# Water strider jumping robot

## Who needs it and why
A university group studies how pond insects jump off water. It wants an insect-sized robot that repeats the jump in the group's own tank, in front of high-speed cameras.

## What it must do
- Stand on still water on its legs.
- Make one vertical jump of at least 40 mm, without the feet breaking the surface while they push.
- Work with no wire or tether. It carries no payload.
- Be set by hand with tweezers, and stay set when it is lifted by its body.
- Last for 20 jumps.

## Limits
- At rest, no more than 85 mm long, 25 mm wide and 10 mm high, to suit the camera's field.
- Mass no more than 60 mg.
- Proof load: 23 mN upward in all, shared by the feet, with the robot set.

## The tank
- Fresh water at 20 to 25 °C, with a surface tension of 72 mN/m.
- A straight heating wire is fixed under the middle of the robot's place, with its top 1 mm above the water. It can warm the air above it to about 100 °C within seconds. The robot may use it or ignore it.
- The standing robot must clear that wire by at least 2 mm.

## Volume and maker
- 5 robots a year.
- The maker is a small precision workshop with milling, turning, laser cutting, wire forming, printing, moulding, bonding and coating. It has suppliers for castings, springs, foils, special alloys, adhesives and small electronics.

---

## What the water allows

Water carries a thin wire with at most twice its surface tension, 0.144 mN per mm of wetted length. Standing is easy: 52 mg weighs 0.51 mN, which needs under 4 mm of wire. The push-off decides the design, because its peak force must stay below what the feet can wet.

A 40 mm jump at 52 mg takes 0.51 mN × 40 mm = 0.020 mJ, before losses.

## Where the energy comes from

| Choice | Options | Decision |
|---|---|---|
| Energy | Cell and motor, or the tank's heat | Heat. A common small button cell alone weighs over 100 mg |
| Release | Sprung hinge with a latch, or a strip pulled through the hinge line | Strip. A latch needs its own release actuator |
| Leg length from the knee | 50 or 30 mm | 30 mm. Another 20 mm a leg makes the span about 107 mm, over the 85 mm limit |
| Body joint | Pin or bare film | Film. Play of 0.05 mm in a pin would be a ninth of the 0.45 mm lever that keeps the body set |

The body is two 10 mm halves, each 21° above level when set. A strip that shortens when warmed runs between them, 0.45 mm above the hinge line. Its pull presses two stoppers onto the rails. As it warms, the pull bends two elastic triggers and the strip sinks through the hinge line. The torque then reverses and both halves snap down. The lever grows from nought, so the feet load gradually.

## Sizing the strip to the feet

The strip is a serpentine with a track of 0.08 × 0.08 mm. Its crowns bend plastically, so the pull is stress × 0.08 × 0.08² / 4 / 0.506. At 85 MPa cold that is 21.5 mN, and at 225 MPa hot it is 57 mN.

It contracts by 2 mm, from 12.1 to 10.1 mm between eyes. With rigid triggers the hinge torque peaks at 0.077 N mm, when each half has turned about 23°. The feet then press with 2 × 0.077 / 27 = 5.7 mN. I estimate 13 mm of wetted wire a foot, which bears 4 × 13 × 0.144 = 7.5 mN. A 0.12 mm track would pull at least 2.25 times as hard and press with about 13 mN.

The triggers give way and lose about 30% of the peak, which leaves 0.054 N mm. The stored work is ½ × 0.0285 N/mm × 2.03² = 0.059 mJ, or about 0.041 mJ after a like loss. That would be twice what the jump needs, but only at the full hot pull.

## Triggers that fire between cold and hot

Each trigger is two beams, 3.4 mm long and 0.12 mm wide, with a cross bar. They must hold at 21.5 mN and let go below 57 mN. As drawn they let go at about 30 mN. The snap is over before the strip warms further, so only ½ × 0.030 × 2.03 × 0.7 = 0.021 mJ goes into the jump. The beams must be widened to let go at about 50 mN, and the post's length worked out again.

With skins of 18 GPa the two beams have EI = 0.30 N mm². The cold pull acts on a mean lever of 0.96 mm and bends them by 0.0215 × 0.96 × 3.4 / 0.30 = 0.23 rad, or 13°. Stiffness rises steeply with skin thickness, so each sheet is measured and the release cut trims the beam width to suit.

## A hinge soft enough to stay set

The set body is held by 21.5 mN × 0.446 mm = 0.0096 N mm. The bent film works against it, and so do the hanging legs when the robot is lifted.

- Four straps, each 0.25 mm wide and 0.023 mm thick, cross a 0.6 mm gap. In PET at 4 GPa they push back with 0.0050 N mm.
- A hanging leg pair adds 0.16 mN × 22 mm = 0.0035 N mm. The margin is 1.1.
- Film across the full width of both rails would push back with 0.013 N mm and open the body.
- The straps buckle at π² × 4000 × 1.01e-6 / 0.6² = 0.11 N when cool, above the hot pull. PET softens above about 75 °C, so this must be tested in the heater's warm air. If the straps buckle, the film must be polyimide, which bears 0.069 N at 2.5 GPa. Even cool, PET across a 1 mm gap would buckle at 0.04 N.

## Anchors and stoppers folded from the same sheet

A post and a brace fold down from each cross bar, and a lug folds inward from the post to take the strip. The brace's tab passes through a slot in the post up to its shoulders, so cut lengths set both folds. Epoxy then fills the triangle. Laid flat, the anchor ends 0.27 mm short of the end bar, so it is cut from the window's own material.

The stoppers lean inward by 15°. Folded square, their inner faces would stand 0.05 mm outside the rails and miss them.

## Legs that roll on the water

One 0.2 mm wire makes two legs, with its V glued to the end bar. Each foot is an arc of 9 mm radius that rises to 48° at the toe. The strip goes slack when a half has turned about 38°, before the foot stands on its toe.

## Making five a year

No die or mould pays at this volume. Skins, adhesive and film are stacked on four pins as a 30 mm square, pressed flat, and freed by one release cut. No plate is handled alone.

| Pieces | Material | Process |
|---|---|---|
| Hinge film, 2 trigger films | PET, 0.023 mm | Laser cut, pressed as the core, folded |
| 4 frame plates; 4 each of stopper, post, brace and lug plates | Phenolic laminate, 0.025 mm plus 0.0125 mm adhesive | Laser cut within the panel |
| Actuator | Shape memory nickel-titanium (nitinol), 0.08 mm | Laser cut at its free length |
| 2 rivets | PC | Turned from drawn rod; the tail is swollen by heat |
| 2 leg pairs | Stainless spring steel 301, 0.2 mm | Bent, then coated to repel water |
| 6 beads | Two-part epoxy, bought | Dispensed |

The strip is nickel-titanium, which the strip forces above assume. The legs' steel 301 does not shorten when warmed, so a strip of it would prove the cutting and the fit but could not jump.

Besides the film, two of these materials leave work open. Drawn PC swells only near 150 °C, so a trial must show that the lug's PET survives the riveting. The 18 GPa is a figure for woven glass-epoxy, so the phenolic sheet must be measured before the beams are trimmed.

## Assembly and resetting

1. Press the panel and make the release cut.
2. Fold the stoppers and anchors, and lock them with epoxy.
3. Fold the body down until the lugs suit the unstretched strip. Rivet the strip on.
4. Glue on the leg pairs, with all four feet in one plane.
5. With the strip cold, fold the body up to its stoppers. This stretches the strip, and it is also how the robot is reset.

There are no cables, boards or cells aboard. A worn robot is replaced.

## Check against the brief

| Target | Verdict |
|---|---|
| 85 × 25 × 10 mm at rest | Met: 72.5 × 19.3 × 8.3 mm |
| 60 mg | Met by estimate: 52 mg |
| 40 mm jump | Missed as drawn: 0.021 mJ / 0.51 mN = 41 mm before losses in the jump, and I estimate 26 to 38 mm after them. Beams that let go at 50 mN should give 43 to 65 mm, to be tested |
| Surface unbroken | To be tested: 5.7 mN against about 7.5 mN. At 100 °C the strip would press with 8.7 mN, so the triggers must let go before 57 mN |
| Stands on water | Met by estimate: 0.51 mN needs 0.9 mm of wetted wire a foot |
| No tether | Met: the tank's heat is the only supply |
| Set by hand with tweezers | To be tested: the cold strip resists with about 22 mN |
| Stays set when lifted | To be tested. The margin of 1.1 shrinks if the film takes a set; a 2.5 GPa film would give about 1.4 |
| 2 mm above the heater | Met by estimate: 4.06 − 1 − about 0.5 mm of dimple = 2.6 mm |
| 23 mN on the feet | To be tested: about 155 MPa in the wire and 115 MPa in the rails beside the triggers. Phenolic laminate can break at about 100 MPa, so the skins must be proved stronger or become woven glass-epoxy |
| 20 jumps | To be tested once a lower stop is added, with a lift by the body after the last |
| 5 a year | Met: no tooling beyond pins and jigs |

The film limits life. It strains by 2.3% at take-off and by 4.1% if the feet meet in flight, since there is no lower stop. That keeps the hinge short and the body light, but PET yields at about 4%, and a lasting downward bend of 0.0011 / 0.0050 × 42° = 9° would use up what keeps the lifted robot set. A lower stop must therefore be added, and the lift tested again after the 20th jump.

design.py (build123d, millimetres) builds the pieces and their assembly, and ends with product, the parts list, where each made piece names the folder of its shop programs. Its other words: bodies: what moves as one, the first standing still; joins: how the copies of a body hold; joints: a tree, each at 0 in the pose drawn; stops: copies that meet at the end of a range; rocks: how it rocks; springs: their two ends; order: each copy with the way it comes from, and how far; show: about six seconds of the product at work; set: formed after fitting; flexes: a piece that bends as the hinge; limbs: a latch, tab or flap that bends as part of its piece; yearly: how many are made in a year; spec: the ratings, loads, sizes and flows of such a product; drives: what moves each axis.

FILE: design.py
"""Water-jumping robotic insect: a torque reversal catapult of folded laminate on four wire legs.

X runs across the body and Y along it. The robot stands cocked: its stoppers bear on the rails, and the
actuator passes just above the centre hinge. Warmed, the actuator bends the two triggers, sinks through
the hinge line and snaps both halves down. This is the version with 30 mm legs; its actuator and
triggers are sized to them, so that the feet dimple the water and do not go through.
"""
from math import copysign, cos, radians, sin, tan

from build123d import *


# Laminate, about 0.1 thick: glass, adhesive, film, adhesive, glass. The five sheets are stacked on pins and
# pressed as one flat panel; one release cut frees the whole body, which is then folded
GLASS = 0.025
ADHESIVE = 0.0125  # acrylic sheet, tacked to the glass and cut with it, so that the fold gaps stay free of glue
FILM = 0.023
FOLD_R = 0.1  # middle of the film at a locked fold
PANEL = 30  # square
PIN_D = 2  # the press's four register pins
PIN_PITCH = 24

# Body half: Y runs outward from the centre hinge, Z = 0 is the middle of the film
HALF = 10
WIDTH = 4
WINDOW = 1.3
BAY_WIDTH = 2.1
END_BAR = 0.7
TILT = 21  # each half above level, cocked
STROKE = 110  # both halves together, to take-off
OVERRUN = 164  # in flight the legs may swing on until the feet meet; there is no lower stop
HINGE_GAP = 0.6  # bare film between the halves, made flat
HINGE_STRAP = 0.25  # the film crosses the gap at both edges of each rail, supple enough for the cold actuator to keep it cocked

# Trigger: two beams and a cross bar, cut free inside the window. It releases at a pull of 0.03 N, between the
# actuator's cold pull and its hot one, and so sets how hard the feet press
BEAM_ROOT = 2.6
BEAM_LENGTH = 3.4
BEAM_WIDTH = 0.12  # the release cut trims it to suit the glass as measured
BEAM_BEND = 14  # under the pull of the cold actuator; the beams are made flat
CROSS_BAR = 0.5
SLIT = 0.2
FILM_SLIT = 0.1  # parts the film behind the roots, on the neutral plane between unbroken skins
TRIGGER_SLACK = -8  # degrees about the root, unloaded: the actuator lies 0.8 above the hinge film
TRIGGER_RELEASE = 7  # the actuator has passed the hinge film and the torque has reversed
TRIGGER_FULL = 12  # the furthest that the beams bend, as the body nears flat
TRIGGER_LOSS = 0.3  # share of the peak torque that is lost because the beams give way

# Anchor: post and brace fold down from the cross bar, and the lug folds inward from the post. The brace's tab goes
# through a slot in the post, up to its shoulders, so that cut lengths alone set both folds; the lug's fold lies in a vee block
# of 64 degrees while the epoxy cures
FLAP_WIDTH = 1
POST_LENGTH = 1.2  # sets the actuator's height over the hinge film, which keeps the body cocked
POST_FOLD = 71
BRACE_WIDTH = 0.8
BRACE_FOLD = 150
TAB_WIDTH = 0.4
TAB_LEAD = 0.06  # chamfered, beyond the post
SLOT_PLAY = 0.015  # all round the tab
LUG_LENGTH = 1
LUG_CORNER = 0.3
RIVET_Y = 0.7  # along the lug

# Stopper: leans inward, so that its slanted edge lands on the other half's rail
STOPPER_ROOT = 2
STOPPER_HEIGHT = 1.4
STOPPER_FOLD = 105

# Actuator: cut short from flat shape memory sheet, which is the shape that it remembers, and stretched cold by cocking
STRIP = 0.08
TRACK = 0.08  # sets the pull
STRIP_WIDTH = 1.1  # as cut
WAVES = 12
FREE_PITCH = 0.75  # as cut
CONTRACTION = 2  # from cocked to the length as cut: the pull dies away as the feet roll onto their toes
LEAN = 5  # of the straights, stretched
PAD = 0.8
COLD_STRESS = 85  # MPa, mean over the track: the cold alloy gives way at 80, and the crowns stay on that plateau
HOT_STRESS = 225  # MPa, with which it recovers at about 80 C, rising by 6 with each further degree

# Rivet: shape memory polymer, turned from rod that was drawn warm to four times its length; warmed again, its shank
# shortens and doubles in diameter wherever the holes leave it room
RIVET_D = 0.3  # the shank as turned
RIVET_LEAD = 0.05  # chamfer at its tip
RIVET_HOLE = 0.35
RIVET_HEAD_D = 0.8
RIVET_HEAD_H = 0.12
RIVET_TAIL_D = 2 * RIVET_D  # the blind end, as set
RIVET_TAIL_H = 0.1

# Leg pair: one wire, a V at the root, then knee, shin, foot and toe on each side
WIRE = 0.2
APEX = 9
APEX_R = 0.4
ROOT_SPLAY = 22
KNEE = 11.2
KNEE_R = 0.5
LEG_SPLAY = 18
LEG_SLOPE = 24
SHIN = 18
FOOT_R = 9
FOOT_RISE = 48
TOE = 0.5
TOE_CHAMFER = 0.04

# Epoxy
BOND_LINE = 0.03  # under the leg wire
BEAD_WIDTH = 1.8
BEAD_LENGTH = 1.3
BEAD_HEIGHT = 0.2
FILLET = 0.25  # in the stopper's fold
LUG_FILLET = 0.4  # along the lug, up to the rivet's tail

PLATE = GLASS + ADHESIVE
FILM_Z = -FILM / 2
PLATE_Z = FILM / 2
SKIN = PLATE_Z + PLATE
FACES = (PLATE_Z, -SKIN)
HINGE_R = HINGE_GAP / 2 / tan(radians(TILT))
RAIL = (WIDTH - WINDOW) / 2
RAIL_X = (WIDTH + WINDOW) / 4
STRAPS_X = [rail + edge * (RAIL - HINGE_STRAP) / 2 for rail in (-RAIL_X, RAIL_X) for edge in (-1, 1)]
BEAM_R = BEAM_LENGTH / radians(BEAM_BEND)
BEAM_X = (WINDOW + BEAM_WIDTH) / 2
BAR_WIDTH = WINDOW + 2 * BEAM_WIDTH
BAY_LENGTH = BEAM_LENGTH + CROSS_BAR + SLIT
LUG_FOLD = 180 + TILT - BEAM_BEND - POST_FOLD  # the lug lies level
STOPPER_SEAM = STOPPER_ROOT - HINGE_GAP / 2
GRIP = 2 * SKIN + STRIP
FROM_EDGE = (Align.CENTER, Align.MIN)


def past(edge, angle, radius=FOLD_R):
    """Where the laminate goes on after a fold about the X of `edge`; a positive angle folds up."""
    rise = copysign(radius, angle)
    return edge * Pos(0, 0, rise) * Rot(angle, 0, 0) * Pos(0, 0, -rise)


# Each fold begins at its EDGE, and the flap beyond it lies AT, in the frame of one half
HINGE_EDGE = Pos(0, HINGE_GAP / 2) * Rot(0, 0, 180)
STOPPER_EDGE = Pos(WIDTH / 2, HINGE_GAP / 2 + STOPPER_SEAM / 2) * Rot(0, 0, -90)
STOPPER_AT = past(STOPPER_EDGE, STOPPER_FOLD)
BEAM_EDGE = Pos(0, BEAM_ROOT)
BAR_AT = past(BEAM_EDGE, -BEAM_BEND, BEAM_R)
BRACE_EDGE = BAR_AT * Rot(0, 0, 180)
BRACE_AT = past(BRACE_EDGE, -BRACE_FOLD)
POST_EDGE = BAR_AT * Pos(0, CROSS_BAR)
POST_AT = past(POST_EDGE, -POST_FOLD)
LUG_EDGE = POST_AT * Pos(0, POST_LENGTH)
LUG_AT = past(LUG_EDGE, -LUG_FOLD)
RIVET_AT = LUG_AT * Pos(0, RIVET_Y, STRIP / 2)
HALVES = [Rot(0, 0, turn) * Rot(TILT, 0, 0) for turn in (0, 180)]

EYE = (HALVES[0] * LUG_AT * Pos(0, RIVET_Y, SKIN + STRIP / 2)).position  # the actuator's end, from the hinge
SPAN = 2 * EYE.Y
FREE_SPAN = SPAN - CONTRACTION
PITCH = FREE_PITCH + CONTRACTION / WAVES
NECK = (SPAN - PAD - WAVES * PITCH) / 2
STRAIGHT = STRIP_WIDTH - TRACK - FREE_PITCH / 2


def crossing(z):
    """How far along the brace, and how far down the post, the faces of both at height `z` meet."""
    brace = Plane(POST_AT.inverse() * BRACE_AT * Pos(0, 0, z))
    run = (z - brace.origin.Z) / brace.y_dir.Z
    return run, (brace.origin + brace.y_dir * run).Y


BRACE_LENGTH, SLOT_TOP = crossing(-SKIN)
TAB_END, SLOT_BOTTOM = crossing(SKIN)


def turn_radius(pitch, lean):
    return (pitch / 2 - STRAIGHT * sin(radians(lean))) / 2 / cos(radians(lean))


def frame_outline():
    """Two rails and the end bar, round a window that widens to a bay for the trigger."""
    with BuildSketch() as frame:
        with Locations((0, HINGE_GAP / 2)):
            Rectangle(WIDTH, HALF - HINGE_GAP / 2, align=FROM_EDGE)
        Rectangle(WINDOW, HALF - END_BAR, align=FROM_EDGE, mode=Mode.SUBTRACT)
        with Locations(BEAM_EDGE):
            Rectangle(BAY_WIDTH, BAY_LENGTH, align=FROM_EDGE, mode=Mode.SUBTRACT)
    return frame.sketch


def flap_outline(length, width=FLAP_WIDTH):
    with BuildSketch() as flap:
        Rectangle(width, length, align=FROM_EDGE)
    return flap.sketch


def post_outline():
    with BuildSketch() as post:
        Rectangle(FLAP_WIDTH, POST_LENGTH, align=FROM_EDGE)
        with Locations((0, SLOT_TOP - SLOT_PLAY)):
            Rectangle(TAB_WIDTH + 2 * SLOT_PLAY, SLOT_BOTTOM - SLOT_TOP + 2 * SLOT_PLAY, align=FROM_EDGE, mode=Mode.SUBTRACT)
    return post.sketch


def brace_outline():
    with BuildSketch() as brace:
        Rectangle(BRACE_WIDTH, BRACE_LENGTH, align=FROM_EDGE)
        Rectangle(TAB_WIDTH, TAB_END + TAB_LEAD, align=FROM_EDGE)
        chamfer(brace.vertices().group_by(Axis.Y)[-1], TAB_LEAD)
    return brace.sketch


def lug_outline():
    with BuildSketch() as lug:
        Rectangle(FLAP_WIDTH, LUG_LENGTH, align=FROM_EDGE)
        fillet(lug.vertices().group_by(Axis.Y)[-1], LUG_CORNER)
        with Locations((0, RIVET_Y)):
            Circle(RIVET_HOLE / 2, mode=Mode.SUBTRACT)
    return lug.sketch


def stopper_outline():
    """A tab that reaches past the hinge; its slanted edge lies on the other half's rail when cocked."""
    cocked = radians(2 * TILT)
    slant = []
    for height in (0, STOPPER_HEIGHT):
        inner = (STOPPER_AT * Pos(0, height, SKIN)).position
        slant.append((inner.Y + (inner.Z * cos(cocked) - SKIN) / sin(cocked), height))
    with BuildSketch() as stopper:
        Polygon((-STOPPER_SEAM / 2, 0), *slant, (-STOPPER_SEAM / 2, STOPPER_HEIGHT), align=None)
    return stopper.sketch


def actuator_outline(pitch, lean):
    """The serpentine between its two pads: FREE_PITCH and no lean as it is cut, PITCH and LEAN as it is stretched."""
    waves = WAVES * pitch
    with BuildSketch() as strip:
        with BuildLine():
            here = Vector(0, -waves / 2)
            for k in range(2 * WAVES):
                side = (-1) ** k
                way = Vector(side * cos(radians(lean)), sin(radians(lean)))
                straight = Line(here, here + way * (STRAIGHT if k else STRAIGHT / 2))
                here = JernArc(straight @ 1, way, turn_radius(pitch, lean), side * (180 - 2 * lean)) @ 1
            Line(here, (0, waves / 2))
        trace(line_width=TRACK)
        with GridLocations(0, waves, 1, 2):
            Circle(TRACK / 2)
        with GridLocations(0, waves + NECK, 1, 2):
            Rectangle(TRACK, NECK)
        with GridLocations(0, waves + 2 * NECK + PAD, 1, 2):
            Rectangle(PAD, PAD)
            Circle(RIVET_HOLE / 2, mode=Mode.SUBTRACT)
    return strip.sketch


def fold(edge, angle, width, radius=FOLD_R, places=(0,), z=FILM_Z, thickness=FILM):
    """The curved part of one layer, from `edge` through `angle`."""
    way = copysign(1, angle)
    with BuildPart() as curve:
        with BuildSketch(Plane(edge * Rot(90, 0, 0))):
            with Locations([(x, z) for x in places]):
                Rectangle(width, thickness, align=FROM_EDGE)
        revolve(axis=Axis((edge * Pos(0, 0, way * radius)).position, Plane(edge).x_dir * way), revolution_arc=abs(angle))
    return curve.part


def trigger_layer(z, thickness):
    """One layer of the two beams and their cross bar."""
    with BuildPart() as trigger:
        add(fold(BEAM_EDGE, -BEAM_BEND, BEAM_WIDTH, BEAM_R, (-BEAM_X, BEAM_X), z, thickness))
        extrude(BAR_AT * Pos(0, 0, z) * flap_outline(CROSS_BAR, BAR_WIDTH), amount=thickness)
    return trigger.part


def make_upper_frame_plate():
    with BuildPart() as plate:
        extrude(Pos(0, 0, PLATE_Z) * frame_outline(), amount=PLATE)
        add(trigger_layer(PLATE_Z, PLATE))
    return plate.part


def make_lower_frame_plate():
    with BuildPart() as plate:
        extrude(Pos(0, 0, -SKIN) * frame_outline(), amount=PLATE)
        add(trigger_layer(-SKIN, PLATE))
    return plate.part


def film_outline():
    """The film in one half of the frame."""
    with BuildSketch() as core:
        add(frame_outline())
        with Locations(BEAM_EDGE):
            Rectangle(BAY_WIDTH, FILM_SLIT, align=(Align.CENTER, Align.MAX), mode=Mode.SUBTRACT)
    return core.sketch


def make_hinge_film():
    """The core of both frames and both stoppers; its two bare straps across the gap in each rail are the centre hinge."""
    with BuildPart() as film:
        for half in HALVES:
            extrude(half * Pos(0, 0, FILM_Z) * film_outline(), amount=FILM)
            add(fold(half * STOPPER_EDGE, STOPPER_FOLD, STOPPER_SEAM))
            extrude(half * STOPPER_AT * Pos(0, 0, FILM_Z) * stopper_outline(), amount=FILM)
        add(fold(HALVES[0] * HINGE_EDGE, 2 * TILT, HINGE_STRAP, HINGE_R, STRAPS_X))
    return film.part


def make_trigger_film():
    """The core of a trigger and its anchor: part of the same pinned sheet as the hinge film until the release cut."""
    with BuildPart() as film:
        add(trigger_layer(FILM_Z, FILM))
        add(fold(BRACE_EDGE, -BRACE_FOLD, BRACE_WIDTH))
        extrude(BRACE_AT * Pos(0, 0, FILM_Z) * brace_outline(), amount=FILM)
        add(fold(POST_EDGE, -POST_FOLD, FLAP_WIDTH))
        extrude(POST_AT * Pos(0, 0, FILM_Z) * post_outline(), amount=FILM)
        add(fold(LUG_EDGE, -LUG_FOLD, FLAP_WIDTH))
        extrude(LUG_AT * Pos(0, 0, FILM_Z) * lug_outline(), amount=FILM)
    return film.part


def make_stopper_plate():
    with BuildPart() as plate:
        extrude(stopper_outline(), amount=PLATE)
    return plate.part


def make_post_plate():
    with BuildPart() as plate:
        extrude(post_outline(), amount=PLATE)
    return plate.part


def make_brace_plate():
    with BuildPart() as plate:
        extrude(brace_outline(), amount=PLATE)
    return plate.part


def make_lug_plate():
    with BuildPart() as plate:
        extrude(lug_outline(), amount=PLATE)
    return plate.part


def make_actuator():
    """As it lies cocked. It is cut and riveted on with its eyes FREE_SPAN apart, and so pulls over all of CONTRACTION."""
    with BuildPart() as strip:
        extrude(actuator_outline(PITCH, LEAN), amount=STRIP, dir=(0, 0, 1))
    return strip.part


def make_rivet():
    """A blind rivet as set: cold tweezers hold its head on the pad, and warm air from the side swells the tail. It needs no punch or anvil."""
    with BuildPart() as rivet:
        Cylinder(RIVET_HOLE / 2, GRIP)
        with Locations((0, 0, (GRIP + RIVET_HEAD_H) / 2)):
            Cylinder(RIVET_HEAD_D / 2, RIVET_HEAD_H)
        with Locations((0, 0, -(GRIP + RIVET_TAIL_H) / 2)):
            Cylinder(RIVET_TAIL_D / 2, RIVET_TAIL_H)
    return rivet.part


def heading(splay, slope):
    return Vector(sin(radians(splay)) * cos(radians(slope)), cos(radians(splay)) * cos(radians(slope)), sin(radians(slope)))


def leg_corners():
    """Where the straights of a leg pair meet, from toe to toe; the origin is the centre hinge."""
    point = APEX + APEX_R - APEX_R / sin(radians(ROOT_SPLAY))
    lift = SKIN + BOND_LINE + WIRE / 2
    apex = (HALVES[0] * Pos(0, point, lift)).position
    knee = (HALVES[0] * Pos((KNEE - point) * tan(radians(ROOT_SPLAY)), KNEE, lift)).position
    reach = FOOT_R * tan(radians(LEG_SLOPE + FOOT_RISE) / 2)
    heel = knee + heading(LEG_SPLAY, -LEG_SLOPE) * (SHIN + reach)
    toe = heel + heading(LEG_SPLAY, FOOT_RISE) * (reach + TOE)
    return [Vector(-p.X, p.Y, p.Z) for p in (toe, heel, knee)] + [apex, knee, heel, toe]


LEG_CORNERS = leg_corners()
LEG_RADII = (FOOT_R, KNEE_R, APEX_R, KNEE_R, FOOT_R)


def make_leg_pair():
    with BuildPart() as legs:
        with BuildLine() as path:
            start = LEG_CORNERS[0]
            for before, corner, after, radius in zip(LEG_CORNERS, LEG_CORNERS[1:], LEG_CORNERS[2:], LEG_RADII):
                way_in, way_out = (corner - before).normalized(), (after - corner).normalized()
                reach = radius * tan(radians(way_in.get_angle(way_out)) / 2)
                Line(start, corner - way_in * reach)
                start = corner + way_out * reach
                TangentArc(corner - way_in * reach, start, tangent=way_in)
            Line(start, LEG_CORNERS[-1])
        with BuildSketch(Plane(LEG_CORNERS[0], z_dir=LEG_CORNERS[1] - LEG_CORNERS[0])):
            Circle(WIRE / 2)
        sweep(path=path.wire())
        chamfer(legs.faces().filter_by(GeomType.PLANE).edges(), TOE_CHAMFER)
    return legs.part


def make_leg_epoxy():
    """A bead on the end bar, in which the V of the legs lies; it runs out past the bar between the two wires."""
    with BuildPart() as bead:
        with BuildSketch(Plane(HALVES[0] * Pos(0, HALF - END_BAR + BEAD_LENGTH / 2, SKIN))):
            SlotOverall(BEAD_WIDTH, BEAD_LENGTH)
        extrude(amount=BEAD_HEIGHT)
        fillet(bead.faces().sort_by(Axis((0, 0, 0), Plane(HALVES[0]).z_dir))[-1].edges(), BEAD_HEIGHT * 0.8)
        add(make_leg_pair(), mode=Mode.SUBTRACT)
    return bead.part


def make_stopper_epoxy():
    # A fillet that locks the stopper's fold
    side = Plane(STOPPER_EDGE * Plane.YZ.location)
    corners = [STOPPER_EDGE * Pos(0, -FILLET, SKIN), STOPPER_EDGE * Pos(0, 0, SKIN), STOPPER_AT * Pos(0, 0, SKIN), STOPPER_AT * Pos(0, FILLET, SKIN)]
    with BuildPart() as bead:
        with BuildSketch(side):
            Polygon(*[side.to_local_coords(c.position) for c in corners], align=None)
        extrude(amount=STOPPER_SEAM / 2, both=True)
    return bead.part


def make_anchor_epoxy():
    # It fills the triangle of cross bar, post and brace and runs on down to the lug, so that no bare fold carries the pull
    wetted = ((BAR_AT, 0), (BAR_AT, CROSS_BAR), (POST_AT, 0), (POST_AT, POST_LENGTH), (LUG_AT, 0), (LUG_AT, LUG_FILLET), (BRACE_AT, BRACE_LENGTH - FILLET), (BRACE_AT, 0))
    corners = [(flap * Pos(0, y, -SKIN)).position for flap, y in wetted]
    with BuildPart() as bead:
        with BuildSketch(Plane.YZ):
            Polygon(*[(c.Y, c.Z) for c in corners], align=None)
        extrude(amount=FLAP_WIDTH / 2, both=True)
        extrude(BRACE_AT * brace_outline(), amount=SKIN, both=True, mode=Mode.SUBTRACT)
    return bead.part


SOLE = LEG_CORNERS[4] + heading(LEG_SPLAY, -LEG_SLOPE) * SHIN + heading(LEG_SPLAY, 90 - LEG_SLOPE) * FOOT_R - Vector(0, 0, FOOT_R + WIRE / 2)
HEIGHT = -SOLE.Z
BODY = Pos(0, 0, HEIGHT)
ENDS = [BODY * half for half in HALVES]
TURNS = [BODY * Rot(0, 0, turn) for turn in (0, 180)]

if __name__ == "__main__":
    upper, lower, trigger_film = make_upper_frame_plate(), make_lower_frame_plate(), make_trigger_film()
    stopper, post, brace, lug = make_stopper_plate(), make_post_plate(), make_brace_plate(), make_lug_plate()
    rivet, legs = make_rivet(), make_leg_pair()
    leg_epoxy, stopper_epoxy, anchor_epoxy = make_leg_epoxy(), make_stopper_epoxy(), make_anchor_epoxy()
    assembly = Compound(children=[
        BODY * make_hinge_film(),  # Hinge film-1
        *[end * trigger_film for end in ENDS],  # Trigger film
        *[end * upper for end in ENDS],  # Upper frame plate
        *[end * lower for end in ENDS],  # Lower frame plate
        *[end * STOPPER_AT * Pos(0, 0, z) * stopper for z in FACES for end in ENDS],  # Stopper plate
        *[end * POST_AT * Pos(0, 0, z) * post for z in FACES for end in ENDS],  # Post plate
        *[end * BRACE_AT * Pos(0, 0, z) * brace for z in FACES for end in ENDS],  # Brace plate
        *[end * LUG_AT * Pos(0, 0, z) * lug for z in FACES for end in ENDS],  # Lug plate
        *[end * stopper_epoxy for end in ENDS],  # Stopper epoxy
        *[end * anchor_epoxy for end in ENDS],  # Anchor epoxy
        BODY * Pos(0, 0, EYE.Z - STRIP / 2) * make_actuator(),  # Actuator-1
        *[end * RIVET_AT * rivet for end in ENDS],  # Rivet
        *[turn * legs for turn in TURNS],  # Leg pair
        *[turn * leg_epoxy for turn in TURNS],  # Leg epoxy
    ])

# Copy 1 of a piece is on the far half and copy 2 on the near one; plates 3 and 4 lie under the film from 1 and 2
NAMES = {1: "far", 2: "near"}
FLAPS = ("Post", "Brace", "Lug")


def plates(flap, k):
    return [f"{flap} plate-{k}", f"{flap} plate-{k + 2}"]


def anchor(k):
    return [f"Trigger film-{k}", f"Anchor epoxy-{k}", f"Rivet-{k}"] + [copy for flap in FLAPS for copy in plates(flap, k)]


def half_body(k):
    return [f"{piece}-{k}" for piece in ("Upper frame plate", "Lower frame plate", "Stopper epoxy", "Leg pair", "Leg epoxy")] + plates("Stopper", k) + anchor(k)


def joins(k):
    upper, lower = f"Upper frame plate-{k}", f"Lower frame plate-{k}"
    glued = [(copy, "Hinge film-1") for copy in (upper, lower, *plates("Stopper", k))]
    # The trigger film is bonded to the upper frame plate as well
    glued += [(copy, f"Trigger film-{k}") for copy in (lower, *(c for flap in FLAPS for c in plates(flap, k)))]
    glued += [(upper, lower), plates("Stopper", k)]  # bonded through the film between them
    glued += [(f"Stopper epoxy-{k}", copy) for copy in (upper, f"Stopper plate-{k}")]
    glued += [(f"Anchor epoxy-{k}", copy) for copy in (lower, *(f"{flap} plate-{k + 2}" for flap in FLAPS))]
    glued += [(f"Leg epoxy-{k}", copy) for copy in (upper, f"Leg pair-{k}")]
    # The rivet is staked by heat alone; a trace of epoxy also lies under the actuator's pad
    return [[*pair, "glue"] for pair in glued] + [[f"Rivet-{k}", f"Lug plate-{k + 2}", "stake"]]


def trigger_limb(k, name, plate, carried):
    """The beams and cross bar of one plate, which bend about their root."""
    root = BEAM_ROOT + SLIT / 2
    reach = (BAR_WIDTH + SLIT) / 2
    return {"name": f"{NAMES[k]} {name}", "of": f"{plate}-{k}", "with": carried,
            "box": [[-reach, root, -BEAM_LENGTH], [reach, BEAM_ROOT + BAY_LENGTH - SLIT / 2, 2 * SKIN]],
            "at": list((ENDS[k - 1] * Pos(0, root)).position), "axis": list(-Plane(ENDS[k - 1]).x_dir), "range": [TRIGGER_SLACK, TRIGGER_FULL]}


def put(copy, way, travel=2):
    return {"put": [copy], "from": list(way), "travel": travel}


def pour(bead):
    return {"put": [f"{bead}-{k}" for k in NAMES], "in_place": "poured"}


def laminating(k):
    """Both skins of one half, each part of them pressed square onto its film."""
    end = ENDS[k - 1]
    up = Plane(end).z_dir
    steps = [put(f"Trigger film-{k}", up), put(f"Lower frame plate-{k}", -up), put(f"Upper frame plate-{k}", up, 3)]
    for flap, at in zip(("Stopper", *FLAPS), (STOPPER_AT, POST_AT, BRACE_AT, LUG_AT)):
        steps += [put(copy, Plane(end * at).z_dir * side, 0.3) for copy, side in zip(plates(flap, k), (1, -1))]
    return steps


def triggers(angle):
    return {f"{end} {name}": angle for end in NAMES.values() for name in ("trigger", "trigger top")}


def pull(stress):
    """N in the stretched actuator. Its turns bend on the alloy's plateau, far past the elastic range, so stress sets the pull."""
    arm = STRAIGHT / 2 * cos(radians(LEAN)) + turn_radius(PITCH, LEAN) * (1 - sin(radians(LEAN)))
    return stress * STRIP * TRACK ** 2 / 4 / arm


COLD_PULL, HOT_PULL = pull(COLD_STRESS), pull(HOT_STRESS)  # 0.022 and 0.057 N
HOT_RATE = HOT_PULL / CONTRACTION  # N a mm: the chord of the hot curve, from cocked to the length as cut


def hot_torque(turn):
    """N m at the centre hinge from the hot actuator, when each half has swung down by `turn`."""
    eye = EYE.rotate(Axis.X, -turn)
    return HOT_RATE * max(2 * eye.Y - FREE_SPAN, 0) * -eye.Z / 1000


PULL = 0.1  # N, proof load of each rivet and its anchor, with the cross bar held: the triggers release well below it
# The peak comes as the body passes through flat, while the soles still lie long on the water
TORQUE = round((1 - TRIGGER_LOSS) * max(hot_torque(turn) for turn in range(STROKE // 2)), 6)
PUSH = 0.023  # N, proof load of the four legs and their roots: the stroke presses the water with under 0.006

SKINS = {"material": "phenolic laminate", "finish": "#d8bb10 plastic"}
POLYIMIDE = {"material": "PET", "finish": "#d2a80f plastic", "flexible": True}
NITINOL = {"material": "nitinol", "flexible": True}
SPRING_STEEL = {"material": "stainless spring steel 301", "flexible": True}
EPOXY = {"material": "resin", "finish": "#c9ac2a plastic"}

product = {
    "name": "Water-jumping robotic insect",
    "yearly": 5,
    "pieces": {
        "Hinge film": {"folder": "hinge_film", **POLYIMIDE},
        "Trigger film": {"folder": "trigger_film", **POLYIMIDE},
        "Upper frame plate": {"folder": "upper_frame_plate", **SKINS},
        "Lower frame plate": {"folder": "lower_frame_plate", **SKINS},
        "Stopper plate": {"folder": "stopper_plate", **SKINS},
        "Post plate": {"folder": "post_plate", **SKINS},
        "Brace plate": {"folder": "brace_plate", **SKINS},
        "Lug plate": {"folder": "lug_plate", **SKINS},
        "Actuator": {"folder": "actuator", "finish": "blackened steel", "set": True, **NITINOL},
        "Rivet": {"folder": "rivet", "material": "PC", "finish": "#4a3f22 plastic", "set": True},
        "Leg pair": {"folder": "leg_pair", "finish": "dark grey paint", **SPRING_STEEL},
        "Leg epoxy": {"bought": "two-part epoxy resin, leg bead", **EPOXY},
        "Stopper epoxy": {"bought": "two-part epoxy resin, stopper fillet", **EPOXY},
        "Anchor epoxy": {"bought": "two-part epoxy resin, anchor bead", **EPOXY},
    },
    # The hinge film and the actuator span both halves, and are listed with the near one
    "bodies": {"near half": ["Hinge film-1", "Actuator-1"] + half_body(2), "far half": half_body(1)},
    "joins": joins(1) + joins(2),
    "joints": [{"name": "fold", "type": "hinge", "on": "near half", "moves": "far half", "at": [0, 0, HEIGHT], "axis": [-1, 0, 0],
                "range": [0, OVERRUN], "flexes": "Hinge film-1"}],
    "limbs": [limb for k in NAMES for limb in (trigger_limb(k, "trigger", "Lower frame plate", anchor(k)), trigger_limb(k, "trigger top", "Upper frame plate", []))],
    "stops": [{"joint": "fold", "at": 0, "between": [f"Stopper plate-{k}", f"Upper frame plate-{3 - k}"]} for k in NAMES]
    + [{"joint": "fold", "at": OVERRUN, "between": ["Leg pair-1", "Leg pair-2"]}],
    "springs": [{"copy": "Actuator-1", "from": ["near trigger", [0, -EYE.Y, HEIGHT + EYE.Z]], "to": ["far trigger", [0, EYE.Y, HEIGHT + EYE.Z]]}],
    # A heating wire in the tank warms the actuator, so there is no supply, board, sensor or cable aboard.
    # The actuator is motor and spring in one piece, and pulls on the triggers; it fires once, and the body is cocked again by hand
    "drives": [{"joint": "fold", "by": ["Actuator-1", "Upper frame plate-1"], "rated": TORQUE, "peak": TORQUE, "speed": 5000, "brake": False}],
    "rocks": {"axis": [1, 0, 0], "centre": [0, -SOLE.Y, FOOT_R], "range": [0, STROKE / 2]},
    # No plate is handled alone: all are pressed onto the flat film while they are still part of their pinned sheets, and the
    # body is folded afterwards. Here each goes in as it finally lies
    # All folds are locked before the actuator goes on, at its free length, with the body folded down; cocking then stretches it
    "order": [
        {"put": ["Hinge film-1"]}, *laminating(1), *laminating(2), pour("Stopper epoxy"), pour("Anchor epoxy"),
        put("Actuator-1", (0, 0, -1), 3), *[put(f"Rivet-{k}", (0, 0, -1)) for k in NAMES],
        *[put(f"Leg pair-{k}", (0, 0, 1), 10) for k in NAMES], pour("Leg epoxy"),
    ],
    "show": [
        {"move": triggers(TRIGGER_RELEASE), "seconds": 1.5},  # warming
        {"move": {"fold": 2 * TILT, "rock": TILT, **triggers(TRIGGER_FULL)}, "seconds": 0.7},
        {"move": {"fold": STROKE, "rock": STROKE / 2, **triggers(TRIGGER_SLACK)}, "seconds": 0.6},
        {"move": triggers(TRIGGER_SLACK), "seconds": 0.8},  # cooling
        {"move": {"fold": 0, "rock": 0, **triggers(0)}, "seconds": 2.5},  # cocked again by hand
    ],
    "spec": {
        "grams": 0.052,
        "loads": [{"on": f"Leg pair-{k}", "newtons": PUSH / 2, "way": [0, 0, 1]} for k in NAMES]
        + [{"on": f"Rivet-{k}", "newtons": PULL, "way": [0, way, 0]} for k, way in zip(NAMES, (-1, 1))],
    },
}
